We maintain lifts and plant rooms, and our technicians' knees are wearing out. They carry up to 20 kg of tools and spares, and squat and get up all day. I'd like a powered work suit that helps the knees, with a chest camera and a hard hat, so the office can see the job, talk the technician through it and show him a drawing while both hands stay free. It should cancel the extra 20 kg each time he gets up from a squat, four times a minute, and let him walk at a normal pace. If the power dies on a staircase, his knees must still move. He must be able to kill the motors with either hand, without trusting software.

We'll build about 20 a year for our own crews and repair them at our depot, so any worn part should be changeable within an hour. Keep it under 11 kg complete, and no wider than 600 mm standing, because of our gangways. Knees must bend to 105 degrees and hips 105 forward. A charge should last 3.5 hours, with packs swapped by hand; we already own chargers for six-cell 22.2 V lithium packs. It works indoors in dust, not in rain. Helmets stay as certified, so no drilling. Fit it to our 1.80 m jointed foam mannequin, which will also wear it for demonstrations: hip to knee 456 mm, knee to ankle 380, ankle 85 above the floor. Shins from 360 to 410 mm should fit too.

Aim for 7,000 euros a suit, with the first year's tooling spread over that year's suits. Our shop has lathes, mills, a press brake, welding bays and a paint booth. Outside we have people for castings, mouldings, extrusions, forgings, printed parts, sheet cutting, gears, heat treatment, plating, sewing and circuit boards.

The designer's answer:

## What getting up asks of a knee

Twenty kilograms puts 98 N on each leg. With the load about 0.25 m behind the knee in a squat, that is 98 × 0.25 ≈ 25 N m per knee. If the full torque lasts 1.5 s in every 15 s, the motor's heating equals a steady 25 × √0.1 = 7.9 N m. At an easy, loaded walk the knee swings at up to about 300 degrees a second; a normal pace takes about 400, and I laid the drive out for that.

The help is needed only when straightening. Bending needs a controlled release, not a push.

## Where the motor sits

| Option | Result |
|---|---|
| At the knee | The motor alone, 264 g at 456 mm from the hip, adds 0.055 kg m² to each leg's swing; gears and housing add more. It also takes the knocks in kneeling |
| On the back | A sheathed rope needs about 90 degrees more bend; only some 61% of the pull arrives, or 23 N m. Too little |
| At the hip | The mass hangs on the belt, and the rope is short. Chosen |

A rigid link from hip to knee would need hinges that follow the wearer's hip forward, sideways and in twist. A rope in a lined sheath needs none, so the wearer's own hip stays the joint. The price is friction: I estimate that 72% of the pull arrives when standing and 70% at the tightest bend.

## The drive, from motor to knee

A frameless 70 × 10 mm motor gives 0.75 N m rated and 2.2 N m at 22 A. One planetary stage of 12, 42 and 96 teeth gives 1 + 96/12 = 9:1. A 20 mm radius spool and a 40 mm radius knee pulley double that to 18:1. Two gear stages of 36:1, which make 72:1 at the knee, would allow a smaller motor, but a given rotor's inertia would count 16 times as much at the knee, which is wrong for a joint that must move without power.

- **Peak:** 2.2 × 9 = 19.8 N m, about 19.2 after gear losses. Over 0.02 m that is 960 N of rope pull. The knee gets 960 × 0.70 × 0.04 = 27 N m at worst, and about 28 standing.
- **Rated:** 0.75 × 9 / 0.02 × 0.70 × 0.04 = 9.4 N m before gear losses, against 7.9 needed.
- **Speed:** 1,200 rpm / 18 = 66.7 rpm, or 400 degrees a second.
- **Rope:** 2.5 mm braided polyethylene that breaks at 5 kN, five times the pull. A 120 degree bend takes 84 mm, or 240 degrees of spool, so one groove is enough and the rope never crosses itself.
- **Slack:** a spiral spring of 0.45 to 0.73 N m winds the rope in against 0.3 N m of drag. Bending an unpowered knee therefore takes up to (0.73 + 0.3) × 2 / 0.70 ≈ 3 N m.

Motor, gears and spool share one axis. The white cover's face lies 269 mm from the suit's middle, so the suit is 538 mm wide.

## Knee, bars and cuffs

Each knee has an outer and an inner hinge. The thigh bar runs in a fork made of the shank bar, a spacer and a cheek, with a bearing on each side. The outer cheek is the pulley. Its rope runs outside the bearing, so with the full 960 N on it the bearing's load is 960 × 16.4 / 12.9 = 1.2 kN. That calls for a 6902, good for 2.25 kN; the other seats take F6802s. The spacer's ends stop the thigh bar at 0 and 120 degrees.

The shank bar is 26 × 4 mm with a 9 mm slot. If all 28 N m reached the slot, the stress would be 65 MPa, well within 7075-T6's fatigue strength of about 160 MPa. A hollow rib round the back of the thigh and calf shells ties the outer bar to the inner one.

The two straps of each thigh and calf cuff are 104 mm apart, so peak torque means about 28 / 0.104 = 270 N on one strap, and as much on the foam behind the other. Hence 50 mm straps and 6 mm foam liners.

The shank's length is set in 13 mm steps, from 354 to 432 mm. The ankle is a free pin with 35 degrees down and 38 up.

## Making twenty a year

There are 18 different plastic housings and shells. At about 5,000 euros a mould, tooling would cost 90,000 euros, or 4,500 a suit in the first year. That breaks the price aim, so they are printed in nylon powder, which also allows the closed rib; its round holes let the powder out.

| Pieces | Material | Process |
|---|---|---|
| Shells, pods, cases, covers | PA12 | Powder printed, painted |
| Cover faces, camera plate | ABS | Laser-cut |
| Thigh and shank bars, stirrups, knee stops | Aluminium 7075-T6 | Laser-cut; bearing, shaft and pin seats reamed; bars and stops drilled in jigs, stops also faced |
| Ankle bars | Aluminium 5052-H32, which bends | Laser-cut, joggled |
| Drive frames, back plate | Aluminium 6061-T6 | Laser-cut; frames bent |
| Pulleys, spools, motor housings | Aluminium 6061-T6 | Turned, then milled |
| Planet carriers | Aluminium 7075-T6 | Turned, milled, reamed with their plates |
| Knee shafts, ankle pins, sheath sockets | Stainless steel 303 | Turned |
| Sun and planets; ring | Steel 42CrMo4 | Hobbed, hardened, ground; broached |
| Harness, straps | Fabric, webbing | Cut, sewn |

Bought: motors, servo drivers, bearings, springs, sheath ends, load cells, battery, camera, computer, display, hard hat and buckles.

## Power, leads and the stop

The 22.2 V, 5 Ah pack drops into a latched cradle on the back. Two knees at 25 N m through 105 degrees take 92 J. At an assumed 50% efficiency, every 15 s, that is 12 W. This leaves each motor only 16 W of heat at 20 A, so the winding's resistance has to confirm it. About 8 W of electronics brings the mean to 0.9 A, and I plan on 1 A.

A stop button in the chest case's left wall opens the motor relay directly. There is no brake. One lead carries power and CAN to each pod. A thinner one follows the sheath to the thigh board, then to the knee sensor and heel switch, with slack for the knee's bend.

The chest case holds camera, computer, microphones and speaker. The display clips to the hat's rim, and its two leads unplug beneath it.

## Building and servicing

1. Close each knee fork, then screw the bars to the cuffs.
2. Set the ring gear over the planets in plain sight. Fit the spool and its bearing, then the motor with its sun gear, then the rope on the spool's pin, and last the bridge and the take-up spring.
3. Close the pods, bolt them to the back plate, and fit controller and battery.
4. Thread the ropes through the sheaths to the knee pulleys, seat the sheaths and take up slack at the M8 adjusters.

The spool's end bearing slips into its bridge, so the bridge lifts off for a new rope. Liners peel out to reach the cover screws.

## Check against the brief

| Target | Verdict |
|---|---|
| Cancel 20 kg, 25 N m per knee | 27 N m calculated at worst; sheath friction to be tested |
| Four rises a minute | 9.4 N m before gear losses against 7.9; motor heating to be tested |
| Normal walking | To be tested. The drive is laid out for 400 degrees a second, as one for 300 would fall a quarter short at a normal pace; a brisker swing peaks higher, and would drag on the rope or slacken it if the motor lagged. For 400, motor and driver run at 400 / 6 × 18 = 1,200 rpm, or 126 rad/s, in the swing, which costs some charge. At 2.2 / 22 = 0.1 N m an ampere, the motor then generates at most 126 × 0.1 × 2/√3 ≈ 15 V between its leads. Six cells run down to 3 V still give 18 V, and the swing asks little torque |
| Knees move without power | Met by calculation, with up to 3 N m of drag |
| Stop without software, either hand | Met: a contact cuts the relay's coil, within reach of both hands |
| Under 11 kg | Estimated at 8 to 9.2 kg; to be weighed on the first suit |
| 600 mm wide | Met: 538 mm |
| Knee 105 degrees | Met: 120 |
| Hip 105 degrees forward | Laid out for 120; sheath bend to be tested |
| 3.5 hours | 80% of 5 Ah at 1 A gives 4 h. 3.5 h allows 1.14 A, which leaves about 3 W for the radio and the quicker swing, if the 50% holds; otherwise the pack must grow. To be tested |
| 22.2 V pack, swapped by hand | Met: 6 × 3.7 V, held by one thumb latch. Whether the chargers fit its XT60 socket is still to be asked |
| Shins 360 to 410 mm | Met, to the nearest 13 mm step |
| Mannequin's leg lengths | Met: 456, 380 and 85 mm |
| Dust, no rain | Sealed knee bearings and a closed gear case; the pods, back case and chest case have open cooling slots, which need filters against steel dust. To be tested |
| Undrilled helmet | No drilling: the display clips on. Certification isn't shown: the hat's maker must approve the clip |
| Camera, talk and drawings | Not met: camera, sound and display are fitted. The radio link to the office is not yet specified, and the speaker faces the vest: both to be tested. The speaker and its holes must move to an outer wall. The chest computer must get a radio that works from lift shafts and plant rooms; its power comes on top of the 8 W. Signal measured at the crews' sites has to settle whether a mobile modem in the chest case reaches the office, or a relay on the landing is needed |
| One-hour repairs | To be tested. Treads and motors are glued in, so their spares must come ready-built in foot shells and housings |
| 20 a year at 7,000 euros | Not costed: parts, outside work and shop hours must be priced before release. Printing, shared left and right bars, and a single gear stage serve it |

Four weak spots remain. The sheath wastes over a quarter of the pull; if less than 65% arrives, it needs a slicker liner. The rope cannot help a knee to bend, nor is it asked to. The foot has no roll hinge, so sole and liners must give; if they can't, the stirrups need one. The printed ribs will also yield a little at peak torque, an estimated 5 mm; their fatigue at 12 MPa has to be tested, and may call for thicker walls.

The model that follows has no radio. I won't release it until the drive has kept up with a swing of 400 and the radio is in: a rope that drags in mid-stride can trip a man on the stairs, and without the link the office sees nothing.

design.py (build123d, millimetres) builds the pieces and their assembly, and ends with product, the parts list, where each made piece names the folder of its shop programs. Its other words: bodies: what moves as one, the first standing still; joins: how the copies of a body hold; joints: a tree, each at 0 in the pose drawn; stops: copies that meet at the end of a range; couples: gears, screws, belts and cables; springs: their two ends; cables: drawn only; order: each copy with the way it comes from, and how far; show: about six seconds of the product at work; yearly: how many are made in a year; spec: the ratings, loads, sizes and flows of such a product; drives: what moves each axis; balances: it walks, flies, swims or balances; tolerances: datums, sizes and fits that matter, by piece. Part 1 of 5:

FILE: design.py
"""Powered work suit: two cable-driven knee braces, hip drives, back unit, chest camera and hard hat, worn by a display mannequin."""

import math
from collections import defaultdict
from functools import cache
from typing import NamedTuple

from build123d import *


RIGHT, LEFT = SIDES = (-1, 1)  # the wearer faces -y

# Skeleton and pose
HIP = (104, -18, 900)
THIGH_LENGTH, SHANK_LENGTH, ANKLE_HEIGHT = 456, 380, 85
TOE_OUT = 11
ANKLE_AHEAD = {RIGHT: 7, LEFT: -50}  # of the hip
HIP_RANGE, KNEE_RANGE, ANKLE_RANGE = (-20, 120), (0, 120), (-35, 38)  # from the straight leg
HIP_SPREAD, HIP_TWIST = (5, 15), (5, 20)  # inward and outward
SHOULDER, ARM_RAISE = (165, 58, 1388), 100
KNEE_TORQUE, KNEE_SPEED = (10, 28), 400  # rated and peak N m; degrees a second, in the swing of a normal walk
HEAD_AT, HEAD_TURN = (0, -15, 1690), 10

# Pitches and clearance holes by thread. Machine screws without a lock nut go in with medium thread locker.
PITCH = {2: 0.4, 2.5: 0.45, 3: 0.5, 4: 0.7, 5: 0.8, 8: 1.25}
CLEAR = {2: 2.4, 2.5: 2.9, 3: 3.4, 4: 4.5, 5: 5.5}
PILOT = {2.2: 1.7, 2.9: 2.3}  # for thread-forming screws in PA12
INSERT_D, INSERT_L = 5, 4
PRESS, SLIP = 0.04, 0.03  # on a shaft's diameter
UNDERSIZE, SEAT_TIGHT = 0.02, 0.01  # of a hole that a bought pin is pressed into, and of a bearing's seat (N7)
JOURNAL_TIGHT = 0.005  # in a bearing's bore (k5)
BOARD_T = 1.6
EDGE_BREAK = 0.3  # milled on the cut edges of bars that are too long to tumble
THIN_NUT, SMALL_RING, KNEE_RING, PULLEY_RING, LARGE_RING = (13, 4), 10.6, 17.9, 19.2, 23.8  # M8; the inner rings of 688, F6802, 6902 and 6804 bearings
TIE_W, TIE_T, TIED_LEADS = 2.5, 1.2, (1.5, 2.2, 2.5, 3, 4.5, 6)
WASHER, LARGE_WASHER, STOP_BUTTON_D, ROCKER = (4.3, 9, 0.8), (4.3, 12, 1), 16, (19, 12.7)
CLOSE_M2, SINK_D, PLUG_MIDDLE = 2.2, 6.8, 2.2  # a hole that centres a sensor; an M3 countersink; a JST GH plug's wires, above their board

# Cuffs: a foam liner in a shell that is open to the front. Outlines run from the middle of the back: (way round, height, corner radius).
LINER_T, SHELL_T, RIB_W = 6, 2.5, 28
STRAP_W, STRAP_T, LOOP_WIRE, LOOP_LENGTH, CHAFE_T, CHAFE_RIVET = 50, 1.5, 3, 11, 1.5, 14  # the straps are back-to-back hook-and-loop tape


class Cuff(NamedTuple):
    radius: float  # inside the liner
    back: float  # centre of the rear arc
    front: float  # centre of the liner's front arcs
    edge: float  # where the loops hinge
    seat: float  # the ribs' faces, on which the bars lie
    rib: tuple
    screws: tuple
    straps: tuple
    shell: list
    liner: list
    hoop: tuple = ()  # heights of the box section round its back
    clip: tuple = ()  # for the heel switch's lead: way round, height


THIGH_CUFF = Cuff(65, 6, -4, -56, 76, (56, 226), (70, 170, 208), (76, 180),
                  [(0, 232, 0), (178, 232, 22), (178, 44, 8), (112, 44, 14), (92, 72, 20), (48, 134, 40), (20, 146, 40), (0, 146, 0)],
                  [(0, 258, 0), (218, 258, 12), (218, 214, 12), (198, 196, 20), (198, 12, 26), (150, 12, 18), (132, 42, 14), (106, 42, 14), (86, 68, 20), (44, 126, 40), (18, 138, 40), (0, 138, 0)],
                  hoop=(166, 216))
CALF_CUFF = Cuff(56, 8, 2, -40, 70.5, (-178, -64), (-92, -166), (-118, -222),
                 [(0, -134, 0), (18, -134, 30), (46, -116, 40), (84, -60, 14), (150, -60, 20), (150, -254, 8), (121, -254, 4), (121, -232, 6), (94, -232, 6), (94, -254, 4), (0, -254, 0)],
                 [(0, -126, 0), (16, -126, 30), (42, -108, 40), (80, -52, 14), (116, -52, 10), (126, -34, 10), (146, -34, 18), (150, -100, 30), (180, -140, 30), (180, -264, 16), (114, -264, 4), (114, -244, 6), (87, -244, 6), (87, -264, 4), (0, -264, 0)],
                 hoop=(-196, -146), clip=(126, -170))
ANKLE_CUFF = Cuff(44, 4, -3, -36, 57, (-346, -294), (-304, -332), (-320,),
                  [(0, -288, 0), (123, -288, 8), (123, -348, 6), (60, -348, 30), (20, -334, 30), (0, -334, 0)],
                  [(0, -278, 0), (128, -278, 14), (128, -348, 12), (60, -352, 30), (20, -338, 30), (0, -338, 0)],
                  clip=(64, -320))
THIGH_COVER_SCREWS, SHANK_COVER_SCREWS, ACCESS_D = (90, 186), (-75, -146), 8
HOOP_DEEP, HOOP_WALL, HOOP_VENTS = 12, 2, (25, 90, 155)  # the box section: 12 MPa and 5 mm of give at peak torque; its holes let the powder out
LEAD_CLIP, LEAD_LIFT = (5, 6, 3), 1.2
BAND_R, BAND_T, BAND_GAP = 79, 3, 12  # the upper thigh band; its gap, on the inner side, in degrees
BAND = [(0, 482, 0), (110, 482, 120), (200, 438, 60), (246.5, 438, 6), (246.5, 398, 6), (120, 402, 200), (0, 388, 0)]
TAB_W, TAB_ARC, TAB_Z = 38, 250, 419

# Knee. Side views are (forward, up) from the axis; lateral places count from the leg's middle.
BAR_W, THIGH_BAR_T, SHANK_BAR_T, ANKLE_BAR_T = 26, 5, 4, 4
THIGH_BAR_TOP, THIGH_EYE_R, SHANK_BAR_END, SHANK_HEAD_R = 224, 16, -290, 34
KNEE_GAP = 1.5  # each side of the thigh bar
THIGH_BAR_AT = THIGH_CUFF.seat
SHANK_BAR_AT = CALF_CUFF.seat
CHEEK_AT = THIGH_BAR_AT + THIGH_BAR_T + KNEE_GAP
STOP_T, STOP_R = THIGH_BAR_T + 2 * KNEE_GAP, (19, SHANK_HEAD_R)
KNEE_BOLT_R, KNEE_BOLT_MIDDLE, KNEE_BOLT_SPREAD = 27, -30, (-66, -24, 24, 66)  # degrees from forward
KNEE_BEARING, BEARING_FLANGE, KNEE_PLAY = (15, 24, 5), (26.5, 1.1), 0.1  # F6802; the shaft's collar is that much shorter than the room between the bearings
PULLEY_BEARING, PULLEY_HUB = (15, 28, 7), (39, 8, 25)  # 6902, which takes 1.2 of its 2.25 kN at peak torque; the hub: diameter, height, bore of its lip
KNEE_SEAT_D, PULLEY_SEAT_D = KNEE_BEARING[1] - SEAT_TIGHT, PULLEY_BEARING[1] - SEAT_TIGHT
KNEE_COLLAR_D, KNEE_PRESS, KNEE_HOLLOW = 17, 0.06, (10, 3)  # the hollow: diameter, floor
SHAFT_NOSE = (10, 3)  # brings the magnet up to its sensor
MAGNET_D, MAGNET_T, MAGNET_SUNK = 6, 2.5, 1.5  # magnetised across its diameter
PULLEY_R, PULLEY_RIM_R, PULLEY_T, PULLEY_DISH_R, CHEEK_T = 40, 42, 10, 33, 4  # PULLEY_R at the rope's middle
ROPE_D, GROOVE_W, ROPE_HEIGHT = 2.5, 3, 7  # braided polyethylene that breaks at 5 kN and pulls 960 N at most
ROPE_PIN_D, PULLEY_PIN_R, SPOOL_PIN_R, CREST_R, RUN_OUT_R = 5, 36.5, 17, 8, 20  # each end is an eye, spliced round a cross pin; the groove's floor is cut back there
GUARD_GAP, GUARD_WALL, GUARD_FOOT, GUARD_SCREWS = 0.6, 3, (24, 57, 3), [(-6, 51), (6, 51)]  # a ring round the pulley keeps the rope in; its foot: width, top, thickness
GUARD_MOUTH, GUARD_RIB = (32, 48), 2.5  # degrees from forward, between which the rope's notch is cut square through the ring; a crescent that stiffens the ring under the notches
ROPE_LEAN, POST_ALONG = 16, 118  # the rope leaves the pulley leaning back; the post stands so far along it
POST, POST_BOLT = (36, 12, 16), 12.5
LOAD_CELL = (16, 8.2, 6)
ADJUSTER_D, ADJUSTER_THREAD, ADJUSTER_HEAD, SHEATH_D = 8, 20, (14, 14), 6  # M8
SHEATH_END, SHEATH_GROOVE, SHEATH_FLOOR, SHEATH_FLOAT = (8, 16), (7.2, 7), 2, 0.3  # the crimped end, and its groove for a set screw: diameter, height; the float leaves the load cell unclamped
# The lined sheath is 330 mm long between its ends, which the hip needs at either end of its range. Standing, it bends through about 185 degrees and passes 72% of the pull.
SHEATH_BOW = [((104, -73, 369), (0.2, -0.4, -0.9)), ((114, -69, 302), (0, 0.5, -0.85)), ((97, -2, 234), (-0.25, 0.5, -0.8))]  # (outward, back, up) and the way it runs there
SENSOR_BOARD, SENSOR_HOLES, SPACER_H = (40, 28), 16.5, 5  # M2 screws
LENGTH_STEP, LENGTH_HOLES, LENGTH_FIRST, LENGTH_SET = 13, 8, -190, slice(2, 5)  # the shank's length is set in steps, from 26 shorter to 52 longer; the holes over the ankle bar's three

# White leg covers: a tray and a face plate
COVER_FACE, COVER_DEPTH, FACE_T, TRAY_WALL, TRAY_WEB, BOSS_D = 110, 14, 3, 2, 1.5, 9
THIGH_COVER = [(-26, 214, 4), (-32, 190, 20), (-18, 100, 60), (-10, 66, 16), (10, 52, 6), (19, 52, 2), (14, 82, 2), (20, 83, 2), (31, 50, 4), (56, 58, 12), (60, 122, 80), (53, 214, 26), (10, 217, 40)]
LOBE_R = 44
SHANK_COVER = [(-12, -20, 0), (-13, -56, 30), (-25, -148, 40), (0, -186, 20), (42, -180, 4), (50, -66, 30), (24, -30, 0)]
THIGH_BOARD, THIGH_BOARD_AT, THIGH_BOARD_HOLES, KNEE_PLUG_X, CELL_PLUG_X = (28, 56), (36, 164), 17, 6, -7.5
# A lead lies in the notch of a rib, and a cable tie behind the rib takes its pull: (forward, up), lateral place, the way to its plug in degrees from forward, and its diameter
THIGH_GRIPS, GRIP_RIB = [((10, 205), 99, 0, 3), ((36, 116), 98, 90, 2.5)], (2.5, 9)
SHANK_GRIPS = [((-21, 12), 93.5, -30, 2.5), ((21, -12), 93.5, 150, 1.5)]

# Ankle and foot
ANKLE_BAR_W, ANKLE_BAR_TOP, ANKLE_BAR_END, JOGGLE, JOGGLE_R = 22, -208, -26, (-260, -288), 15
ANKLE_BAR_AT = ANKLE_CUFF.seat
ANKLE_PIN_D, ANKLE_BUSH, ANKLE_THRUST, ANKLE_PLAY = 6, (8, 12, 1), (6.2, 12, 1), 0.3  # the bush: seat, flange, flange's thickness; a plastic washer outside the bar
ANKLE_STOP_R, ANKLE_STOP_D, STOP_SPIGOT, ANKLE_PIN_HEAD = 17, 8, (6, 3.5), (10, 1.5)
STIRRUP_T, STIRRUP_SCREWS, STIRRUP_SOCKET = 3, (-40, -62), (3.5, 0.2)  # the foot shell's rim round it: width, play
STIRRUP = [(-13, 12, 12), (13, 12, 12), (22, -20, 20), (14, -70, 8), (-14, -70, 8), (-22, -20, 20)]
STIRRUP_AT = ANKLE_BAR_AT - ANKLE_BUSH[2] - STIRRUP_T
TREAD_T, SOLE_T, INSOLE_T = 1.5, 3, 6
HEEL_R, HEEL_Y = 49, 16
SOLE = [(0, HEEL_Y + HEEL_R, 0), (HEEL_R, HEEL_Y + HEEL_R, HEEL_R - 0.5), (HEEL_R, -92, 60), (70, -156, 110), (52, -234, 52), (0, -234, 0)]
INSOLE = [(0, HEEL_Y + 45, 0), (45, HEEL_Y + 45, 44), (45, -100, 20), (72, -148, 80), (58, -242, 56), (0, -242, 0)]
HEEL_CUP = [(80, -90, 0), (80, -30, 0), (24, -28, 10), (-34, -30, 12), (-92, -66, 6), (-94, -90, 0)]  # from the side: (back, up)
INSTEP_AT, INSTEP_SLOPE, INSTEP_R, INSTEP_RISE = (-60, -50), 57, 40, 22
HEEL_SWITCH, HEEL_LEAD, HEEL_WINDOW = (18, 0.5), (19, -0.6, 2), (6, 5)  # the lead's channel: back, up from the sole's top, diameter; its plug passes the window

# Hip pods. Plans are (outward, back) and side views (back, up), from the drive's axis on the frame's outer face.
POD_AT = (224, 34, 892)
POD_T, POD_ARM_T, POD_WALL, POD_EDGE_R, POD_COVER_T = 41, 32, 2, 6, 4
POD_BEND_Y, POD_BEND, POD_BEND_R, POD_FOLD_R, POD_ARM_L = 47, 62, 18.5, 36, 86
POD_SIDE = [(-37, -46, 12), (-47, 28, 14), (34, 85, 60), (140, 151, 0), (140, 86, 0), (72, 40, 30), (60, 22, 30), (53, -14, 30), (24, -46, 24)]
POD_COVER = [(-26, -45, 2), (-41, 10, 2), (-44, 27, 2), (34, 83, 2), (135, 146, 0), (135, 104, 0), (56, 44, 2), (48, 20, 2), (32, -20, 2), (-12, -46, 2)]
POD_SCREWS, POD_COVER_SCREWS = [(-37, 24), (24, 68), (35, -26)], [(-10, 43), (22, 50)]
POD_RIM, POD_RIM_DIP, POD_RIM_ZONE, POD_RIM_AT = 1.5, 35, (44, 78), (62, 5)  # the rear wall's blunt edge on the frame's arm: thickness, the cut's dip, and its zone seen from the side
KEYS_ALONG, KEYS_OUT, KEY_PITCH, KEY_D, KEYPAD = 29, 17, 11, 6, (36, 11, 4)
POD_SEAM = (14, 0.8)  # across the white cover: along the arm, width
POD_VENTS, ARM_VENTS, VENT = range(-24, 13, 6), range(84, 101, 5), (22, 3)  # air enters under the motor and leaves at the arm's end
FRAME_T, FRAME_END_X, FRAME_TAIL_Z = 5, 48, (54, 112)
CUSHION_T, HIP_PAD, HIP_PAD_AT = 6, (58, 42), (45, 72)  # foam between the metal and the wearer
FRAME_BOLTS = [(x, z) for x in (60, 79) for z in (962, 992)]  # in the back plate
GROMMET = (3.2, 10, 12, 1.5)  # slit, in a hole that the plug passes: bore, groove, flanges and their thickness
FRAME_TIE_ALONG, FRAME_TIE_HOLE = 95, (3.6, 3)  # the pod's lead is tied through two holes: aside, diameter
DRIVER, DRIVER_AT, DRIVER_HOLES = (54, 36), (35, 75), (23, 14)

# Drive, along its axis from the frame's outer face
MODULE, SUN_TEETH, PLANET_TEETH, RING_TEETH, GEAR_SHIFT, BACKLASH, GEAR_W = 0.5, 12, 42, 96, 0.3, 0.04, 8
DRIVE_TURN = 55  # the rope leaves so far ahead of straight down, half-way through the thigh's swing
GEAR_RATIO = 1 + RING_TEETH / SUN_TEETH
PLANET_ORBIT, PLANETS, PLANET_PIN, NEEDLE_D = MODULE * (SUN_TEETH + PLANET_TEETH) / 2, 3, (4, 16), 8
RING_D, RING_PLAY, RING_T, RING_PILOT_D, RING_BOLT_R = 64, 0.08, 9.5, 51, 28.5
GEAR_Z, TOOTH_LEAD = RING_T - GEAR_W, 0.6
PLANET_WASHER, PLANET_PLAY, CARRIER_POST, CARRIER_PLATE = (4.1, 10, 0.5), 0.2, (6, 15.2), (9, 3)  # the posts: diameter, from the axis; the plate: bore, thickness
MOTOR_D, MOTOR_STACK, MOTOR_END, MOTOR_GAP_D, MOTOR_GAP, MOTOR_BORE, MOTOR_RIM = 70, 10, 5, 51, 0.6, 40, 2
HOUSING_D, HOUSING_WALL_Z, STACK_Z, HOUSING_TOP, CAP_T, CAP_BOLT_R = 78, 12.5, 18.5, 34.5, 2, 37
HOUSING_BOLT_R, HOUSING_RECESS, PHASE_NOTCH = 36, (20.3, 13.8, 2.2), (6, 31.7)  # the recess over the carrier: radius, height, wall; the notch: width, its lead's height
ROTOR_BEARING, ROTOR_BEARING_Z, BOSS_OD = (8, 16, 5), 17.5, 22
HUB_WEB, HUB_SEAT_D, HUB_WALL, HUB_BOSS_D, HUB_VENT = (28, 31.5), 10, 1.5, 13, 2
SUN_TOP, ROTOR_MAGNET_Z = 31.3, 32
OUTPUT_BEARING, OUTPUT_BEARING_Z = (20, 32, 7), -10.5
CARRIER_D, CARRIER_Z, CARRIER_HEX = 39, (-3, 1), 14
COVER_D, COVER_FLANGE_T, COVER_PILOT_D = 65, 2.5, 46
SPOOL_R, SPOOL_RIM_D, SPOOL_Z = 20, 45, (-20.5, -12)
SPOOL_BEARING, SPOOL_BEARING_Z = (8, 16, 5), -26
ROTOR_SEAT_D, OUTPUT_SEAT_D = (bearing[1] - SEAT_TIGHT for bearing in (ROTOR_BEARING, OUTPUT_BEARING))
SPOOL_SEAT_D = SPOOL_BEARING[1] + 0.01  # a slip fit: the bridge lifts off for a new rope
BRIDGE_Z, BRIDGE_FLOOR, BRIDGE_R, BRIDGE_LUG_R, BRIDGE_BOSS = -27, -22, 27.5, 4.5, (33, 15)
ROPE_Z = sum(SPOOL_Z) / 2
# A spiral spring on the carrier's end winds the rope in when the motor is off: 0.45 N m with the knee straight and 0.73 fully bent, against 0.3 of drag in motor and gears
SPRING_STRIP, SPRING_R, SPRING_HALF_TURNS, SPRING_HOOK, SPRING_Z = (6, 0.9), (4.6, 20.7), 29, 4, -33.3
ARBOR_D, ARBOR_SLOT, SPRING_CASE, SPRING_ROOM_D = 7.8, 1.5, (50, 8), 44
SPRING_EAR_R, SPRING_EAR_ANGLE, SPRING_EAR_D, SPRING_CASE_THREAD = 25.5, 155, 10, (6, 8)  # the case's two ears are screwed into the bridge's wall; tapped and drilled depths

# Back unit, seen from behind, from 40 above the middle of its case
BACK_Y, BACK_Z, BACK_PLATE_T, PAD_T = 134, 1026, 3, 5
BACK_PLATE = [(0, -84, 0), (90, -84, 18), (90, 80, 14), (20, 96, 20), (20, 186, 16), (0, 186, 0)]  # its tongue only leans on the pad, which leaves it when the wearer stoops
BACK_PAD = [(0, -82, 0), (40, -82, 10), (40, -12, 8), (92, -12, 16), (92, 200, 30), (70, 236, 40), (104, 296, 30), (104, 358, 16), (0, 358, 0)]
PLATE_WINDOW, PLATE_WINDOW_Y, PAD_RIVETS, CUSHION = (84, 54), 38, [(x, y) for x in (-52, 52) for y in (20, 68)], (184, 164)
BACK_CASE, BACK_CASE_Y, BACK_CASE_WALL, BACK_CASE_R, BACK_CASE_EDGE, BACK_CASE_HOLES = (176, 88, 40), -40, 2, 16, 8, (79, 35)
STANDOFF_D, STANDOFF_L = 4.2, 8
STANDOFF_H = STANDOFF_L - BACK_PLATE_T
BATTERY, BATTERY_AT = (136, 90, 28), (0, 59, 3)  # six 21700 cells stand over its socket and protection board; it drops into its cradle from above
CRADLE_WALL, CRADLE_FLOOR, CRADLE_PLAY, CRADLE_HIGH, CRADLE_LIP, CRADLE_HOLES = 2, 5, 0.3, (54, 64), 8, (77, 18)  # its height at the back and at the sides
CRADLE_WINDOW, CRADLE_WINDOW_X = (44, 22), 43  # in the floor, on either side of the socket
LATCH, LATCH_BARB = (22, 12), 1.5  # width, and how far its thumb tab stands over the pack
PACK_SOCKET, PACK_FLANGE, PACK_SCREW = (15.6, 8.2, 8), (34, 16, 2), 12.5  # XT60E-M
CONTROLLER, CONTROLLER_AT, CONTROLLER_HOLES = (120, 76), (0, BACK_CASE_Y), (56, 34)
FUSE_AT, FUSE_PEG_D, POD_PLUG_PEG = (-25.5, 32), 2.4, (9.2, 3)  # the board's holes for the parts' pegs; a pod plug's: from its mouth, diameter
MAIN_SWITCH_AT = (-32, 25)  # in the wall on the wearer's left: (up, back)
POD_LEAD_AT, CHEST_LEAD_AT, LEAD_D, THIN_LEAD_D = (-55, 11), (-24, 9), 7, 5
CONTROLLER_PLUGS = {"right pod": (60, -14, 7, 0), "left pod": (-60, -14, 7, 180), "chest": (-60, 18, 2, 180), "display": (60, 18, 2, 0),
                    "battery": (-8, 32, 10, None), "switch": (-54, 3, 6, None)}  # where the lead enters: x, y, height, and the way the plug faces (None: up)

# Harness. Strap rows are (x, y, z, width, turn, rise): a corner of the left strap, and the way its next stretch faces, from the front.
BIB_Y, BIB_T, BIB_FLAT, BIB_R = -86, 3, 64, 89
BIB = [(0, 1350, 0), (30, 1350, 40), (56, 1362, 6), (124, 1362, 8), (130, 1300, 120), (136, 1250, 60), (200, 1206, 40), (226, 1203, 6), (226, 1171, 6), (140, 1156, 120), (70, 1181, 60), (0, 1181, 0)]
WEBBING_W, WEBBING_T, PADDED_T = 25, 1.5, 5
BELT_W, BELT_Z, BELT_FLAT, BELT_R, BELT_FRONT, SIDE_STRAP_Z = 38, 1132, 50, 93.5, -82, 1187
BELT_TAIL, BUCKLE_BASE = 70, (10, 46, 1.2)  # degrees that the free end runs on round the waist; the buckle's plate, to which the other end is sewn
LOWER_STRAP_Y, LOWER_STRAP_LEAN, LOWER_LOCK_ALONG = 18, 3, 111
SHOULDER_STRAP = [(155, 14, 1256, 34, 90, -3), (157, -5, 1288, 44, 83, -1), (155, -42, 1356, 52, 50, 19), (130, -41, 1413, 54, 39, 34), (113, -3, 1473, 56, 72, 76),
                  (109, 47, 1478, 56, 135, 59), (99, 90, 1463, 56, 163, 35), (83, 119, 1430, 56, 167, 20), (66, 136.4, 1388, 56, 180, 0), (65, 136.4, 1340, 56)]
YOKE = [(87, -77, 1332, 60, 16, 0), (87, -77, 1375, 58, 6, 19), (100, -60, 1421, 25, 20, 36), (110, -12, 1477, 25, 71, 76), (108, 32, 1480.5, 25)]
LADDER_LOCK, YOKE_LOCK_ALONG, YOKE_GAP, SLIDER, SLIDER_ALONG, SLIDER_TAPE_L = (38, 33, 6), 34, (40, 50), (20, 31, 5), 28, 38
SIDE_BUCKLE, SIDE_BUCKLE_Y, STERNUM_AT = (48, 32, 8), 43, (0, -78, 1367)
TAPE_BAR_D, LOCK_BAR, SIDE_BUCKLE_BAR = 3, 11, 19  # the bars that the tapes are folded round, from a fitting's middle
LOCK_TAB, YOKE_TAPE, STERNUM_STRAP, TAIL = (26, 10), (21, 22), (60, 30), 70  # a folded tape's two legs; the tail of a longer strap
BUCKLE, BUCKLE_Z, BUCKLE_BORDER = (100, 70, 6), 1144, 7

# Chest unit: (across, up) from its middle, and depth forward from the vest
CHEST_AT = (0, BIB_Y - BIB_T / 2, 1264)
CHEST, CHEST_R, CHEST_SEAM, CHEST_SHOULDER, CHEST_DEPTH, CHEST_WALL = (208, 148), 26, 16, 35, 50, 2
CHEST_FRONT, CHEST_RECESS, CHEST_RECESS_DEEP = (182, 88), (160, 68), 4
CHEST_PANEL, CHEST_PANEL_X, CHEST_TONGUE = (50, 19, 1), 56, (64, 10)
ZIP_TAPE, ZIP_CHAIN, ZIP_END_X, ZIP_SLIDER, ZIP_SLIDER_Y, ZIP_PULL = (12, 0.8), (5, 2), 94, (18, 9, 5), 2, (74, 34, 8)  # the pull: reach, and its grip's length and width
PIPING_Z, PIPING_D = 25, 3
STOP_BUTTON_AT, STOP_TONGUE = (0, 15), (34, 29)  # in the left wall, where either hand finds it
CHEST_INSERTS = [(x, y) for x in (-54, 54) for y in (-52, 52)]
DISPLAY_LEAD_AT, BACK_LEAD_AT, PLUG_HOLE_D = (34, 58), (-36, 9), 12  # a keyhole in the floor, and a notch in the left wall
PLATE, PLATE_AT, PLATE_T, PLINTH, HOLDER = (104, 61), 54, 4, (100, 58), (128, 28)
PLATE_SCREWS, PLATE_PORTS = [(-42, 21), (42, 21), (-40, -13), (40, -22)], [(-5, 23), (20, 23), (27, -14)]
LENS_RING, LENS_D, PORT_D, MICROPHONE = (29, 3.5), 14, 3, (6, 2.7)
CAMERA, CAMERA_AT, CAMERA_HOLES = (30, 30), 36, 12
HANGER_X, HANGER_AT, HANGER_SPAN, HANGER_DROP, HANGER_WIRE, HANGER_CORNER = 60, (-84, 41), 30, 30, 3, 4.5
HANGER_LUG, HANGER_LUG_Y, HANGER_TAB = (40, 10), -78, (14, 18)  # the tab: length, width
COMPUTER, COMPUTER_AT, COMPUTER_HOLES, COMPUTER_POST = (65, 30), (0, -20), (29, 11.5), 6
SPEAKER, SPEAKER_AT = (28, 5), (-82, 0)
AUDIO, AUDIO_AT, AUDIO_HOLES = (44, 26), (-6, 24), 18

# Hard hat and display, from the head's middle
HAT_TILT, HAT_T = -5, 2.5
HAT = [(0, -107, 107, -122, 126), (22, -105, 105, -119, 123), (60, -99, 99, -111, 115), (95, -83, 83, -94, 98), (122, -58, 58, -66, 70), (136, -32, 32, -36, 40), (141, -8, 8, -8, 12)]
VISOR_REACH, VISOR_T, VISOR_R = 186, 3, 400
HAT_RIDGE = (76, 3, 44)  # over the crown: width, height, and where it begins
HEADBAND_Z, HEADBAND_T = (-4, 24), 3
NAPE_BAND, NAPE_RATCHET = [(44, HEADBAND_Z[0], 0), (74, -32, 6), (130, -32, 0)], (34, 14, 18)
STRAP_CLIPS = [(64, -54, -82, (8, 20, 8)), (71, 0, -88, (8, 12, 22)), (48, -60, -134, (10, 22, 16))]  # on the chin strap: outward, back, up, size
CHIN_STRAP = [(-62, -6, 0), (-65, -104, 20), (-76, -170, 0), (-58, -170, 0), (-46, -114, 6), (42, -84, 30), (110, -56, 0), (110, -34, 0), (36, -66, 30), (-47, -95, 3), (-44, -6, 0)]  # from the side: (back, up)
DISPLAY_AT, DISPLAY, DISPLAY_TILT = (-120, 4, -20), (22, 44, 50), 20
DISPLAY_SCREEN, DISPLAY_PLUG, DISPLAY_PLUGS = (32, 22, 8), (6, 10, 8), (-12, 4)  # the screen: size, height; both leads unplug under the display
DISPLAY_ARM = [(-116, -6, -24), (-106, -72, -28), (-92, -114, -16)]
PRISM_AT, PRISM, PROJECTOR = (-46, -130, -10), (48, 14, 26), (36, 30, 24)


# ---------------------------------------------------------------- outlines and bodies
def sin(degrees):
    return math.sin(math.radians(degrees))


def cos(degrees):
    return math.cos(math.radians(degrees))


def tan(degrees):
    return math.tan(math.radians(degrees))


def polar(radius, degrees):
    return radius * cos(degrees), radius * sin(degrees)


def both_halves(half):
    """A symmetric outline from its half, which starts and ends on the middle line."""
    return half[1:-1] + [(-x, y, r) for x, y, r in half[-2:0:-1]]


def outline(corners, inset=0.0):
    """A face through corners (x, y, radius), drawn in by inset all round."""
    points = [Vector(c[0], c[1]) for c in corners]
    if sum(a.cross(b).Z for a, b in zip(points, points[1:] + points[:1])) < 0:
        return outline(corners[::-1], inset)
    rounds = []
    for before, here, after, corner in zip(points[-1:] + points, points, points[1:] + points[:1], corners):
        a, b = (here - before).normalized(), (after - here).normalized()
        turn = math.atan2(a.cross(b).Z, a.dot(b))
        here += Vector(-a.Y - b.Y, a.X + b.X) * (inset / (1 + a.dot(b)))
        radius = max(corner[2] - math.copysign(1, turn) * inset, 0) if corner[2] else 0
        rounds.append([here, a, b, radius * abs(math.tan(turn / 2))])
    for this, following in zip(rounds, rounds[1:] + rounds[:1]):  # two radii share a short side
        room = ((following[0] - this[0]).length - 0.2) / max(this[3] + following[3], 1e-9)
        this[3], following[3] = this[3] * min(room, 1), following[3] * min(room, 1)
    edges = []
    for (here, a, b, reach), following in zip(rounds, rounds[1:] + rounds[:1]):
        if reach:
            edges.append(Edge.make_tangent_arc(here - a * reach, a, here + b * reach))
        edges.append(Edge.make_line(here + b * reach, following[0] - b * following[3]))
    return Face(Wire(edges))


def revolved(profile):
    """A round piece from its half section, (radius, z)."""
    with BuildPart() as piece:
        with BuildSketch(Plane.XZ):
            Polygon(*profile, align=None)
        revolve(axis=Axis.Z)
    return piece.part


def drill(places, d, plane=Plane.XY, depth=400.0, both=True):
    """Holes in the piece that is being built: through it, or to a depth along the plane's normal."""
    for place in places:
        add(Solid.make_cylinder(d / 2, depth * (2 if both else 1), Plane(plane.from_local_coords((*place, -depth if both else 0)), plane.x_dir, plane.z_dir)), mode=Mode.SUBTRACT)


def peg(place, d, start, end, plane=Plane.XY):
    return Solid.make_cylinder(d / 2, abs(end - start), Plane(plane.from_local_coords((*place, min(start, end))), plane.x_dir, plane.z_dir))


def slab(face, start, end, plane=Plane.XY):
    return Solid.extrude(plane.offset(start) * face, plane.z_dir * (end - start))


def lofted(rows, plane=Plane.XY, wall=0.0):
    """A smooth body through rows (along the plane's normal, x0, x1, y0, y1, fullness); fullness 2 is an ellipse."""
    rows = [(*r, 2)[:6] for r in rows]
    steps = [math.hypot(b[0] - a[0], max(abs(v - u) for u, v in zip(a[1:5], b[1:5]))) for a, b in zip(rows, rows[1:])]
    rates = [[(v - u) / h for u, v in zip(a, b)] for a, b, h in zip(rows, rows[1:], steps)]
    slopes = [rates[0], *([2 * p * q / (p + q) if p * q > 0 else 0 for p, q in zip(a, b)] for a, b in zip(rates, rates[1:])), rates[-1]]
    wires, count = [], min(max(round(sum(steps) / 18), 14), 36)
    for i in range(count):
        s, k = i * sum(steps) / (count - 1), 0
        while k < len(steps) - 1 and s > steps[k]:
            s, k = s - steps[k], k + 1
        t, h = s / steps[k], steps[k]
        z, x0, x1, y0, y1, n = [(1 + 2 * t) * (1 - t) ** 2 * a + t * (1 - t) ** 2 * h * p + t * t * (3 - 2 * t) * b + t * t * (t - 1) * h * q for a, b, p, q in zip(rows[k], rows[k + 1], slopes[k], slopes[k + 1])]
        ring = []
        for angle in range(90, 450, 18):
            full = (abs(cos(angle)) ** n + abs(sin(angle)) ** n) ** (-1 / n)
            ring.append(plane.from_local_coords(((x0 + x1) / 2 + ((x1 - x0) / 2 - wall) * full * cos(angle), (y0 + y1) / 2 + ((y1 - y0) / 2 - wall) * full * sin(angle), z)))
        wires.append(Wire([Edge.make_spline(ring, periodic=True, parameters=list(range(len(ring) + 1)))]))
    return Solid.make_loft(wires)


def limb(rows):
    """A round body along a curve through rows (x, y, z, radius)."""
    path = Edge.make_spline([Vector(r[:3]) for r in rows])
    marks = [path.param_at_point(r[:3]) for r in rows[1:-1]]
    sizes = Edge.make_spline([Vector(m * path.length, r[3]) for m, r in zip([0, *marks, 1], rows)])
    return Solid.make_loft([Wire.make_circle((sizes @ (k / 20)).Y, Plane(path @ (k / 20), Vector(1, 0, 0).project_to_plane(Plane((0, 0, 0), z_dir=path % (k / 20))), path % (k / 20))) for k in range(21)])


def capsule(start, end, radius):
    length = (Vector(end) - Vector(start)).length
    rim = Wire([Edge.make_three_point_arc((0, 0, -radius), (radius * cos(45), 0, -radius * sin(45)), (radius, 0, 0)), Edge.make_line((radius, 0, 0), (radius, 0, length)),
                Edge.make_three_point_arc((radius, 0, length), (radius * cos(45), 0, length + radius * sin(45)), (0, 0, length + radius)), Edge.make_line((0, 0, length + radius), (0, 0, -radius))])
    return Plane(start, z_dir=Vector(end) - Vector(start)) * Solid.revolve(Face(rim), 360, Axis.Z)


class Sheet:
    """Sheet that stands along z and runs round circles (x, y, radius) in plan: a positive radius turns left, and 0 is an end.
    Its blank is an outline (way along the run from zero, which is its middle unless given, z, corner radius), with holes (way, z, diameter)."""

    def __init__(self, circles, thickness, blank, zero=None, holes=()):
        self.thickness, self.holes, lines, self.stretches, self.length = thickness, holes, [], [], 0.0
        for (x0, y0, r0), (x1, y1, r1) in zip(circles, circles[1:]):
            heading = math.atan2(y1 - y0, x1 - x0) - math.asin((r1 - r0) / math.hypot(x1 - x0, y1 - y0))
            left = Vector(-math.sin(heading), math.cos(heading))
            lines.append((Vector(x0, y0) - left * r0, Vector(x1, y1) - left * r1, heading))
        for (start, end, heading), following, circle in zip(lines, lines[1:] + [None], circles[1:]):
            self.lay(start, heading, 0, (end - start).length)
            if following:
                self.lay(end, heading, circle[2], abs(circle[2]) * ((following[2] - heading) * math.copysign(1, circle[2]) % (2 * math.pi)))
        self.zero = self.length / 2 if zero is None else zero
        self.plain = not isinstance(blank, list)  # (z0, z1): a plain strip of the whole run
        self.blank = [(s - self.zero, z, 0) for s, z in ((0, blank[0]), (self.length, blank[0]), (self.length, blank[1]), (0, blank[1]))] if self.plain else blank

    def lay(self, start, heading, radius, length):
        self.stretches.append((self.length, length, start, heading, radius))
        self.length += length

    def frame(self, way, z=0.0):
        """The middle of the sheet there: x along the run, y up, z to the right of the run."""
        begin, _, start, heading, radius = next((s for s in self.stretches[::-1] if s[0] <= way + self.zero), self.stretches[0])
        way += self.zero - begin
        turn = way / radius if radius else 0
        chord = 2 * radius * math.sin(turn / 2) if radius else way
        at = start + Vector(math.cos(heading + turn / 2), math.sin(heading + turn / 2)) * chord + Vector(0, 0, z)
        return Plane(at, (math.cos(heading + turn), math.sin(heading + turn), 0), (math.sin(heading + turn), -math.cos(heading + turn), 0))

    def solid(self):
        point = lambda way, z, off: self.frame(way, z).from_local_coords((0, 0, off))
        low, high, half = min(c[1] for c in self.blank), max(c[1] for c in self.blank), self.thickness / 2
        margin, edges = 0 if self.plain else 2, []
        for off in (-half, half):
            for begin, length, _, _, radius in self.stretches:
                a, m, b = (point(begin + length * f - self.zero, low - margin, off) for f in (0, 0.5, 1))
                edges.append(Edge.make_three_point_arc(a, m, b) if radius else Edge.make_line(a, b))
        edges += [Edge.make_line(*(point(way - self.zero, low - margin, off) for off in (-half, half))) for way in (0, self.length)]
        band = Solid.extrude(Face(Wire.combine(edges, 1e-4)[0]), (0, 0, high - low + 2 * margin))
        if not self.plain:
            walls = []
            for edge in outline(self.blank).edges():
                count = max(4, round(abs((edge @ 1).X - (edge @ 0).X) / 2.5), 8 * (edge.geom_type == GeomType.CIRCLE))
                flat = [edge @ (k / count) for k in range(count + 1)]
                walls.append(Face.make_surface_from_curves(*(Edge.make_spline([point(p.X, p.Y, off) for p in flat], parameters=list(range(count + 1))) for off in (-half - 0.5, half + 0.5))))
            band = min(band.split(Shell(walls), keep=Keep.ALL), key=lambda s: s.bounding_box().size.Z)
        for way, z, d in self.holes:
            band = band.cut(peg((0, 0), d, -half - 1, half + 1, self.frame(way, z)))
        return band


class Strap:
    """A strip that is bent from one flat stretch to the next, along rows (x, y, z, width, turn, rise); side mirrors it."""

    def __init__(self, rows, thickness, radius, side=LEFT):
        points = [Vector(side * r[0], r[1], r[2]) for r in rows]
        ways = [(b - a).normalized() for a, b in zip(points, points[1:])]
        faces = [Vector(side * sin(r[4]) * cos(r[5]), -cos(r[4]) * cos(r[5]), sin(r[5])) for r in rows[:-1]]
        faces = [(n - d * n.dot(d)).normalized() for n, d in zip(faces, ways)]
        self.thickness, self.points, self.ways, self.faces, self.bends = thickness, points, ways, faces, []
        self.sections, self.seams = [], [0]  # a section: middle, half the width as a vector, normal; middle and half the width in the blank
        here, flat, heading, across, width = points[0], Vector(0, 0), Vector(1, 0), Vector(0, 1), rows[0][3]
        for k, (way, face) in enumerate(zip(ways, faces)):
            in_blank = lambda v: heading * v.dot(way) + Vector(-heading.Y, heading.X) * v.dot(face.cross(way))
            in_space = lambda v: way * v.dot(heading) + face.cross(way) * v.dot(Vector(-heading.Y, heading.X))
            last = k == len(ways) - 1
            line = face.cross(way) if last else face.cross(faces[k + 1]).normalized()
            line *= math.copysign(1, line.dot(face.cross(way)))
            square, angle = line.cross(face), 0 if last else math.acos(face.dot(faces[k + 1]))
            end = points[k + 1] - way * (radius * math.tan(angle / 2) / way.dot(square))
            if not k:
                self.sections.append((here, in_space(across * (width / 2)), face, flat, across * (width / 2)))
            half = in_blank(line) * (rows[k + 1][3] / 2 / way.dot(square))
            self.sections.append((end, in_space(half), face, flat + heading * (end - here).length, half))
            self.seams.append(len(self.sections) - 1)
            if last:
                break
            flat, width, on = flat + heading * (end - here).length, rows[k + 1][3], line.cross(faces[k + 1])
            lift, arc, count = math.copysign(1, on.dot(face)), radius * angle, 4
            slope_in, slope_out, along, side_way = way.dot(line) / way.dot(square), ways[k + 1].dot(line) / ways[k + 1].dot(on), in_blank(square), in_blank(line)
            shift = radius * math.tan(angle / 2) * (slope_in + slope_out)
            for i in range(1, count + 1):
                f = i / count
                drift = arc * f * (1 - f) * (slope_in * (1 - f) - slope_out * f) + shift * f * f * (3 - 2 * f)
                half = width / 2 * math.hypot(1, slope_in + (slope_out - slope_in) * f)
                here = end + square * (radius * math.sin(angle * f)) + face * (lift * radius * (1 - math.cos(angle * f))) + line * drift
                self.sections.append((here, line * half, face * math.cos(angle * f) - square * (lift * math.sin(angle * f)), flat + along * (arc * f) + side_way * drift, side_way * half))
            self.bends.append((flat + along * (arc / 2) + side_way * (shift / 2), side_way * (half + arc * max(abs(slope_in), abs(slope_out)) / 2 + 2), lift * math.degrees(angle), radius))
            flat, heading = self.sections[-1][3], (along + side_way * slope_out).normalized()
            self.seams.append(len(self.sections) - 1)

    def frame(self, row, along, lift=0.0):
        """On the stretch that starts at that row: x along the strap, z out of its face."""
        return Plane(self.points[row] + self.ways[row] * along + self.faces[row] * lift, self.ways[row], self.faces[row])

    def solid(self):
        wires = [Wire.make_polygon([middle + half * a + normal * (b * self.thickness / 2) for a, b in ((-1, -1), (1, -1), (1, 1), (-1, 1))]) for middle, half, normal, _, _ in self.sections]
        first, *others = (Solid.make_loft(wires[start : end + 1]) for start, end in zip(self.seams, self.seams[1:]))
        return first.fuse(*others)


def cut_and_bent(sheet):
    with BuildPart() as piece:
        add(sheet.solid())
    return piece.part


# ---------------------------------------------------------------- the pose
def leg_pose(side):
    """Degrees by which thigh and shank lean, with the foot flat on the floor."""
    drop, ahead = HIP[2] - ANKLE_HEIGHT, ANKLE_AHEAD[side]
    span, lean = math.hypot(drop, ahead), math.degrees(math.atan2(ahead, drop))
    corner = lambda near, far: math.degrees(math.acos((near**2 + span**2 - far**2) / (2 * near * span)))
    return corner(THIGH_LENGTH, SHANK_LENGTH) + lean, corner(SHANK_LENGTH, THIGH_LENGTH) - lean


LEAN = {s: leg_pose(s) for s in SIDES}
LEG = {s: Pos(s * HIP[0], *HIP[1:]) * Rot(0, 0, s * TOE_OUT) for s in SIDES}
THIGH = {s: LEG[s] * Rot(-LEAN[s][0], 0, 0) * Pos(0, 0, -THIGH_LENGTH) for s in SIDES}  # thigh and shank have their origin at the knee
SHANK = {s: THIGH[s] * Rot(sum(LEAN[s]), 0, 0) for s in SIDES}
FOOT = {s: SHANK[s] * Pos(0, 0, -SHANK_LENGTH) * Rot(-LEAN[s][1], 0, 0) for s in SIDES}
POD = {s: Pos(s * POD_AT[0], *POD_AT[1:]) for s in SIDES}
MOTOR_PLACE = {s: POD[s] * Plane((0, 0, 0), (0, 0, -1), (s, 0, 0)).location for s in SIDES}  # x down, z outward
DRIVE = {s: MOTOR_PLACE[s] * Rot(0, 0, -s * DRIVE_TURN) for s in SIDES}  # x along the rope that leaves
HEAD = Pos(HEAD_AT) * Rot(0, 0, HEAD_TURN)
HAT_PLACE = HEAD * Rot(HAT_TILT, 0, 0)
CHEST_PLACE = Plane(CHEST_AT, (1, 0, 0), (0, -1, 0)).location
BACK = Plane((0, BACK_Y + BACK_PLATE_T, BACK_Z), (-1, 0, 0), (0, 1, 0)).location  # seen from behind
FLIP = Rot(180, 0, 0)


def flat_on(way, lateral, thickness):
    """A flat piece drawn in side view, on the side of the leg that way points to."""
    return Plane((way * lateral + (thickness if way > 0 else 0), 0, 0), (0, -1, 0), (-1, 0, 0)).location


def outward(way, lateral, at=(0, 0), angle=0):
    """A place (forward, up) on that side of the leg, with z outward and x at an angle from forward."""
    return Plane((way * lateral, -at[0], at[1]), (0, -cos(angle), sin(angle)), (way, 0, 0)).location


def inward(way, lateral, at=(0, 0), angle=0):
    return outward(way, lateral, at, angle) * FLIP


# ---------------------------------------------------------------- the wearer: a jointed display mannequin
TORSO_ROWS = [(872, -120, 120, -50, 70, 2.4), (900, -164, 164, -92, 108, 2.6), (950, -174, 174, -108, 122, 2.7), (1000, -170, 170, -108, 122, 2.6), (1060, -158, 158, -96, 120, 2.5), (1115, -144, 144, -82, 120, 2.5),
              (1150, -143, 143, -81, 122, 2.5), (1200, -146, 146, -81, 126, 2.6), (1280, -151, 151, -82, 129, 2.7), (1340, -160, 160, -78, 129, 2.6), (1395, -178, 178, -58, 126, 2.3), (1435, -172, 172, -42, 118, 2.1),
              (1465, -122, 122, -40, 104, 2), (1488, -66, 66, -46, 84, 2), (1504, -54, 54, -48, 68, 2)]
HEAD_ROWS = [(-200, -50, 50, -28, 78), (-168, -50, 50, -32, 76), (-152, -52, 52, -72, 74), (-125, -61, 61, -100, 76), (-80, -72, 72, -112, 88), (-30, -78, 78, -110, 98), (10, -79, 79, -104, 102), (50, -70, 70, -88, 92), (80, -48, 48, -58, 64), (94, -10, 10, -10, 16)]
THIGH_ROWS = [(6, -50, 50, -56, 46), (40, -56, 56, -65, 52), (90, -61, 61, -68, 62), (160, -65, 65, -69, 70), (240, -65.5, 65.5, -69.5, 71.5), (300, -69, 69, -72, 73), (392, -79.3, 79.3, -79.3, 79.3), (446, -79.3, 79.3, -79.3, 79.3)]
SHANK_ROWS = [(-372, -33, 33, -33, 33), (-345, -42, 42, -45, 46), (-290, -44.4, 44.4, -47.4, 48.4), (-240, -50, 50, -52, 58), (-180, -56.4, 56.4, -54, 64.4), (-130, -56, 56, -54, 64), (-70, -52, 52, -54, 56), (-8, -49, 49, -55, 46)]
FOOT_ROWS = [(-56, -14, 14, -64, -44, 2), (-46, -29, 29, -74, -26, 2.4), (-20, -38, 38, -74.5, -6, 2.8), (20, -41, 41, -74.5, 8, 2.8), (60, -42, 42, -74.5, 10, 2.6), (100, -43, 43, -74.5, -14, 2.6), (150, -46, 46, -74.5, -36, 2.8), (184, -40, 40, -74.5, -46, 2.6), (204, -20, 20, -72, -54, 2.2)]
HIP_BALL, HIP_ROOM, HIP_STUD, KNEE_BALL, ANKLE_BALL, JOINT_GAP, JOINT_GRIP = 78.8, 85, (20, 24), 54, 37, 0.5, 0.2
ARM_ROWS = {RIGHT: [(-204, 60, 1392, 50), (-213, 80, 1270, 48), (-220, 72, 1135, 43), (-216, -30, 1066, 40), (-210, -120, 1018, 33), (-205, -226, 974, 27)],
            LEFT: [(204, 60, 1392, 50), (222, 14, 1270, 48), (238, -52, 1134, 43), (246, -118, 1054, 40), (251, -180, 996, 33), (255, -244, 948, 27)]}
HAND_ROWS = [(-4, -22, 22, -26, 26), (30, -19, 19, -36, 40), (70, -16, 16, -46, 46), (100, -12, 12, -42, 42), (110, -6, 6, -30, 30)]
FINGERS = {RIGHT: [((0, 26, 40), (0, 70, 112)), ((0, 31, 92), (2, 22, 188)), ((0, 10, 95), (4, 0, 184)), ((0, -11, 92), (6, -20, 168)), ((0, -31, 86), (8, -40, 140))],
           LEFT: [((0, 26, 36), (0, 84, 112)), ((0, 31, 90), (0, 74, 172)), ((0, 10, 95), (0, 28, 186)), ((0, -11, 92), (0, -18, 176)), ((0, -31, 84), (0, -66, 152))]}
HAND_DROOP, FINGER_R = {RIGHT: 28, LEFT: 42}, 10


def hand_place(side):
    return Plane(ARM_ROWS[side][-1][:3], (1, 0, 0), (0, -cos(HAND_DROOP[side]), -sin(HAND_DROOP[side]))).location


def knee_hollow(way):
    """What the back of the knee gives up, above (1) or below (-1) its axis, so that it can close."""
    return slab(outline([(0, 0, 0), (-200, -way * 10, 0), (200, -way * 200, 0), (200, way * 200 / tan((180 - KNEE_RANGE[1]) / 2), 0)]), -100, 100, Plane.YZ)


def make_mannequin_torso():
    with BuildPart() as torso:
        add(lofted(TORSO_ROWS))
        for side in SIDES:
            add(LEG[side] * Solid.make_sphere(HIP_ROOM + 2.5), mode=Mode.SUBTRACT)
            for angle in HIP_RANGE:
                add(LEG[side] * Rot(180 - angle, 0, 0) * Solid.make_cylinder(HIP_ROOM, 300), mode=Mode.SUBTRACT)
            sector = outline([(0, 0, 0), *((-300 * sin(a), -300 * cos(a), 0) for a in (HIP_RANGE[0], 50, HIP_RANGE[1]))])
            add(LEG[side] * slab(sector, 1 - HIP_ROOM, HIP_ROOM - 1, Plane.YZ), mode=Mode.SUBTRACT)
            add(LEG[side] * peg((0, 0), HIP_STUD[0], 0, -side * (HIP_ROOM + 6), Plane.YZ))
            add(LEG[side] * Solid.make_sphere(HIP_STUD[1] + JOINT_GRIP))
            add(Pos(side * (SHOULDER[0] + 50) - 50, -100, 1300) * Solid.make_box(100, 300, 250), mode=Mode.SUBTRACT)
        add(HEAD * lofted(HEAD_ROWS[:2]), mode=Mode.SUBTRACT)
    return torso.part


def make_mannequin_head():
    with BuildPart() as head:
        add(lofted(HEAD_ROWS))
    return head.part


def mannequin_arm(side):
    rows = ARM_ROWS[side]
    with BuildPart() as arm:
        add(limb(rows))
        add(Pos(rows[0][:3]) * Rot(0, 90, 0) * Solid.make_sphere(rows[0][3] + 3))
        add(Pos(side * (SHOULDER[0] - 50 - JOINT_GRIP) - 50, -100, 1200) * Solid.make_box(100, 300, 300), mode=Mode.SUBTRACT)
        add(hand_place(side) * Pos(-50, -50, -4) * Solid.make_box(100, 100, 50), mode=Mode.SUBTRACT)
    return arm.part


def mannequin_hand(side):
    with BuildPart() as hand:
        add(lofted(HAND_ROWS))
        for root, tip in FINGERS[side]:
            add(capsule(root, tip, FINGER_R))
    return hand.part


def make_mannequin_right_arm():
    return mannequin_arm(RIGHT)


def make_mannequin_left_arm():
    return mannequin_arm(LEFT)


def make_mannequin_right_hand():
    return mannequin_hand(RIGHT)


def make_mannequin_left_hand():
    return mannequin_hand(LEFT)


def mannequin_thigh(side):
    with BuildPart() as thigh:
        add(lofted(THIGH_ROWS))
        add(knee_hollow(1), mode=Mode.SUBTRACT)
        add(Rot(0, 90, 0) * Solid.make_sphere(KNEE_BALL))
        add(Pos(0, 0, THIGH_LENGTH) * Solid.make_sphere(HIP_BALL))
        add(Pos(0, 0, THIGH_LENGTH) * Solid.make_sphere(HIP_STUD[1]), mode=Mode.SUBTRACT)
        add(Plane((0, 0, THIGH_LENGTH), z_dir=(-side, 0, 0)) * Solid.make_cone(HIP_STUD[0] / 2 + 2, HIP_STUD[0] / 2 + 2 + 100 * tan(HIP_TWIST[1]), 100), mode=Mode.SUBTRACT)
    return thigh.part


def make_mannequin_right_thigh():
    return mannequin_thigh(RIGHT)


def make_mannequin_left_thigh():
    return mannequin_thigh(LEFT)


def make_mannequin_shank():
    with BuildPart() as shank:
        add(lofted(SHANK_ROWS))
        add(knee_hollow(-1), mode=Mode.SUBTRACT)
        add(Rot(0, 90, 0) * Solid.make_sphere(KNEE_BALL + JOINT_GAP), mode=Mode.SUBTRACT)
        add(Pos(0, 0, -SHANK_LENGTH) * Solid.make_sphere(ANKLE_BALL))
    return shank.part


def make_mannequin_foot():
    with BuildPart() as foot:
        add(lofted(FOOT_ROWS, Plane.XZ))
        add(Solid.make_sphere(ANKLE_BALL - JOINT_GRIP), mode=Mode.SUBTRACT)
        for angle in ANKLE_RANGE:
            add(Rot(angle, 0, 0) * Pos(0, 0, 6) * Solid.make_cone(ANKLE_BALL + 1, ANKLE_BALL + 15, 40), mode=Mode.SUBTRACT)
    return foot.part


# ---------------------------------------------------------------- cuffs and straps
def shell_sheet(cuff):
    r = cuff.radius + LINER_T + SHELL_T / 2
    return Sheet([(r, cuff.edge - 20, 0), (0, cuff.back, r), (-r, cuff.edge - 20, 0)], SHELL_T, both_halves(cuff.shell))

def liner_sheet(cuff):
    r = cuff.radius + LINER_T / 2
    tip = lambda side: (side * (r * sin(5) - 4 * cos(5)), cuff.front - r * cos(5) - 4 * sin(5), 0)
    return Sheet([tip(1), (0, cuff.front, r), (0, cuff.back, r), (0, cuff.front, r), tip(-1)], LINER_T, both_halves(cuff.liner))


def cuff_wall(cuff):
    return cuff.radius + LINER_T + SHELL_T


def loop_strap(half_width, loop_y, centre_y, radius):
    """A strap over the front of a limb, through a loop on each side and back on itself, where hook and loop hold it."""
    x, y, turn, bow = half_width + LOOP_WIRE, loop_y - LOOP_LENGTH, (LOOP_WIRE + STRAP_T) / 2, radius + STRAP_T / 2
    main = Sheet([(-x - turn, y + 30, 0), (-x, y, turn), (0, centre_y, bow), (x, y, 0)], STRAP_T, (0, 1), zero=0)
    tail = main.frame(main.stretches[2][0] + 20).from_local_coords((0, 0, -STRAP_T - 0.1))
    return Sheet([(tail.X, tail.Y, 0), (-x, y, turn), (0, centre_y, bow), (x, y, turn), (-tail.X, tail.Y, 0)], STRAP_T, (-STRAP_W / 2, STRAP_W / 2))


def cuff_strap(cuff):
    return loop_strap(cuff_wall(cuff), cuff.edge, cuff.front, cuff.radius + LINER_T)


def lead_clip(cuff, side):
    """Where the heel switch's lead lies on a shell: y along it, z outward."""
    way, z = cuff.clip
    return shell_sheet(cuff).frame(-side * way, z).offset(SHELL_T / 2 + LEAD_LIFT)


def cuff_hoop(cuff):
    """A hollow rib round the back. Its ends butt against the bars, and carry the knee's torque from the outer bar to the leg."""
    inside, (low, high), end = cuff.radius + LINER_T, cuff.hoop, BAR_W / 2 + 0.2

    def half_ring(inset, start):
        section = outline([(start, low + inset, 0), (inside + HOOP_DEEP - inset, low + inset, 4 - inset), (inside + HOOP_DEEP - inset, high - inset, 4 - inset), (start, high - inset, 0)])
        return Pos(0, cuff.back) * Solid.revolve(Plane.XZ * section, 180, Axis.Z) & Pos(-100, end + inset, low) * Solid.make_box(200, 100, high - low)

    with BuildPart() as hoop:
        add(half_ring(0, inside + 1))
        add(half_ring(HOOP_WALL, inside), mode=Mode.SUBTRACT)
        for angle in HOOP_VENTS:
            drill([(0, 0)], ACCESS_D, Plane((0, cuff.back, (low + high) / 2), z_dir=(*polar(1, angle), 0)), 100, both=False)
    return hoop.part


def cuff_shell(cuff, access=()):
    inside = cuff.radius + LINER_T
    with BuildPart() as shell:
        add(shell_sheet(cuff).solid())
        with BuildPart():  # a rib under each bar
            with BuildSketch(Plane.YZ):
                with Locations((0, sum(cuff.rib) / 2)):
                    RectangleRounded(RIB_W, cuff.rib[1] - cuff.rib[0], 6)
            extrude(amount=cuff.seat, both=True)
            add(slab(outline([(-inside - 1, -60, 0), (inside + 1, -60, 0), (inside + 1, cuff.back, 0), (-inside - 1, cuff.back, 0)]), *cuff.rib), mode=Mode.SUBTRACT)
            add(peg((0, cuff.back), 2 * inside + 2, *cuff.rib), mode=Mode.SUBTRACT)
        if cuff.hoop:
            add(cuff_hoop(cuff))
        for clip in [lead_clip(cuff, side) for side in SIDES if cuff.clip]:
            add(slab(rounded(LEAD_CLIP[:2], 1), -LEAD_LIFT - 1, LEAD_CLIP[2] - LEAD_LIFT, clip))
            add(clip * peg((0, 0), 1.5, -LEAD_CLIP[1], LEAD_CLIP[1], Plane.XZ), mode=Mode.SUBTRACT)
            add(slab(rounded((1, 2 * LEAD_CLIP[1]), 0), 0, LEAD_CLIP[2], clip), mode=Mode.SUBTRACT)
        drill([(0, z) for z in cuff.screws], INSERT_D, Plane.YZ)
        drill([(0, z) for z in access], ACCESS_D, Plane.YZ)
        drill([(cuff.edge + CHAFE_RIVET, z) for z in cuff.straps], 4.1, Plane.YZ)
    return shell.part


def make_thigh_shell():
    return cuff_shell(THIGH_CUFF, THIGH_COVER_SCREWS)


def make_calf_shell():
    return cuff_shell(CALF_CUFF, SHANK_COVER_SCREWS)


def make_ankle_shell():
    return cuff_shell(ANKLE_CUFF)


def band_sheet(radius, thickness, blank, arc, middle):
    """Cloth round the thigh over an arc about a middle direction, with a short straight end each side."""
    r = radius + thickness / 2
    end = lambda way: (*(a + b for a, b in zip(polar(r, middle + way * arc / 2), polar(3, middle + way * (arc / 2 + 90)))), 0)
    return Sheet([end(-1), (0, 0, r), end(1)], thickness, blank)


SHEETS = {
    "thigh_liner": liner_sheet(THIGH_CUFF), "calf_liner": liner_sheet(CALF_CUFF), "ankle_liner": liner_sheet(ANKLE_CUFF),
    "thigh_strap": cuff_strap(THIGH_CUFF), "calf_strap": cuff_strap(CALF_CUFF), "ankle_strap": cuff_strap(ANKLE_CUFF),
    "instep_strap": loop_strap(HEEL_R, 0, -INSTEP_RISE, INSTEP_R),
    "thigh_band": band_sheet(BAND_R, BAND_T, both_halves(BAND), 360 - BAND_GAP, 0),
    "band_tab": band_sheet(BAND_R + BAND_T, STRAP_T, (TAB_Z - TAB_W / 2, TAB_Z + TAB_W / 2), TAB_ARC, 180),
}


def make_thigh_liner():
    return cut_and_bent(SHEETS["thigh_liner"])


def make_calf_liner():
    return cut_and_bent(SHEETS["calf_liner"])


def make_ankle_liner():
    return cut_and_bent(SHEETS["ankle_liner"])


def make_thigh_strap():
    return cut_and_bent(SHEETS["thigh_strap"])


def make_calf_strap():
    return cut_and_bent(SHEETS["calf_strap"])


def make_ankle_strap():
    return cut_and_bent(SHEETS["ankle_strap"])


def make_instep_strap():
    return cut_and_bent(SHEETS["instep_strap"])


def make_thigh_band():
    return cut_and_bent(SHEETS["thigh_band"])


def make_band_tab():
    return cut_and_bent(SHEETS["band_tab"])


def make_strap_loop():
    """Welded wire loop for 50 mm webbing; its rear bar lies along y."""
    half = STRAP_W / 2 + 1 + LOOP_WIRE
    with BuildPart() as loop:
        with BuildSketch(Plane.XZ):
            Circle(LOOP_WIRE / 2)
        sweep(path=outline([(x, y, LOOP_WIRE + 0.5) for x, y in ((0, -half), (LOOP_LENGTH, -half), (LOOP_LENGTH, half), (0, half))]).outer_wire())
    return loop.part


def make_loop_chafe():
    """The plastic tab that is folded round the loop's rear bar."""
    with BuildPart() as chafe:
        with BuildSketch():
            add(outline([(0, -21, 0), (0, 21, 0), (-8, 21, 4), (-CHAFE_RIVET - 6, 7, 4), (-CHAFE_RIVET - 6, -7, 4), (-8, -21, 4)]))
        extrude(amount=CHAFE_T)
        add(peg((0, LOOP_WIRE), 2 * LOOP_WIRE - 0.1, -21, 21, Plane.XZ))
        drill([(0, LOOP_WIRE)], LOOP_WIRE + 0.1, Plane.XZ)
        drill([(-CHAFE_RIVET, 0)], 4.1)
    return chafe.part


# ---------------------------------------------------------------- knee
KNEE_BOLTS = [polar(KNEE_BOLT_R, KNEE_BOLT_MIDDLE + a) for a in KNEE_BOLT_SPREAD]
CHEEK_BOLTS = [polar(KNEE_BOLT_R, a) for a in KNEE_BOLT_SPREAD]
WINDOW_D, WINDOW_R, WINDOW_ANGLES = 10, 25, range(110, 251, 35)  # lighten the cheeks
CHEEK_WINDOWS = [polar(WINDOW_R, a) for a in WINDOW_ANGLES]
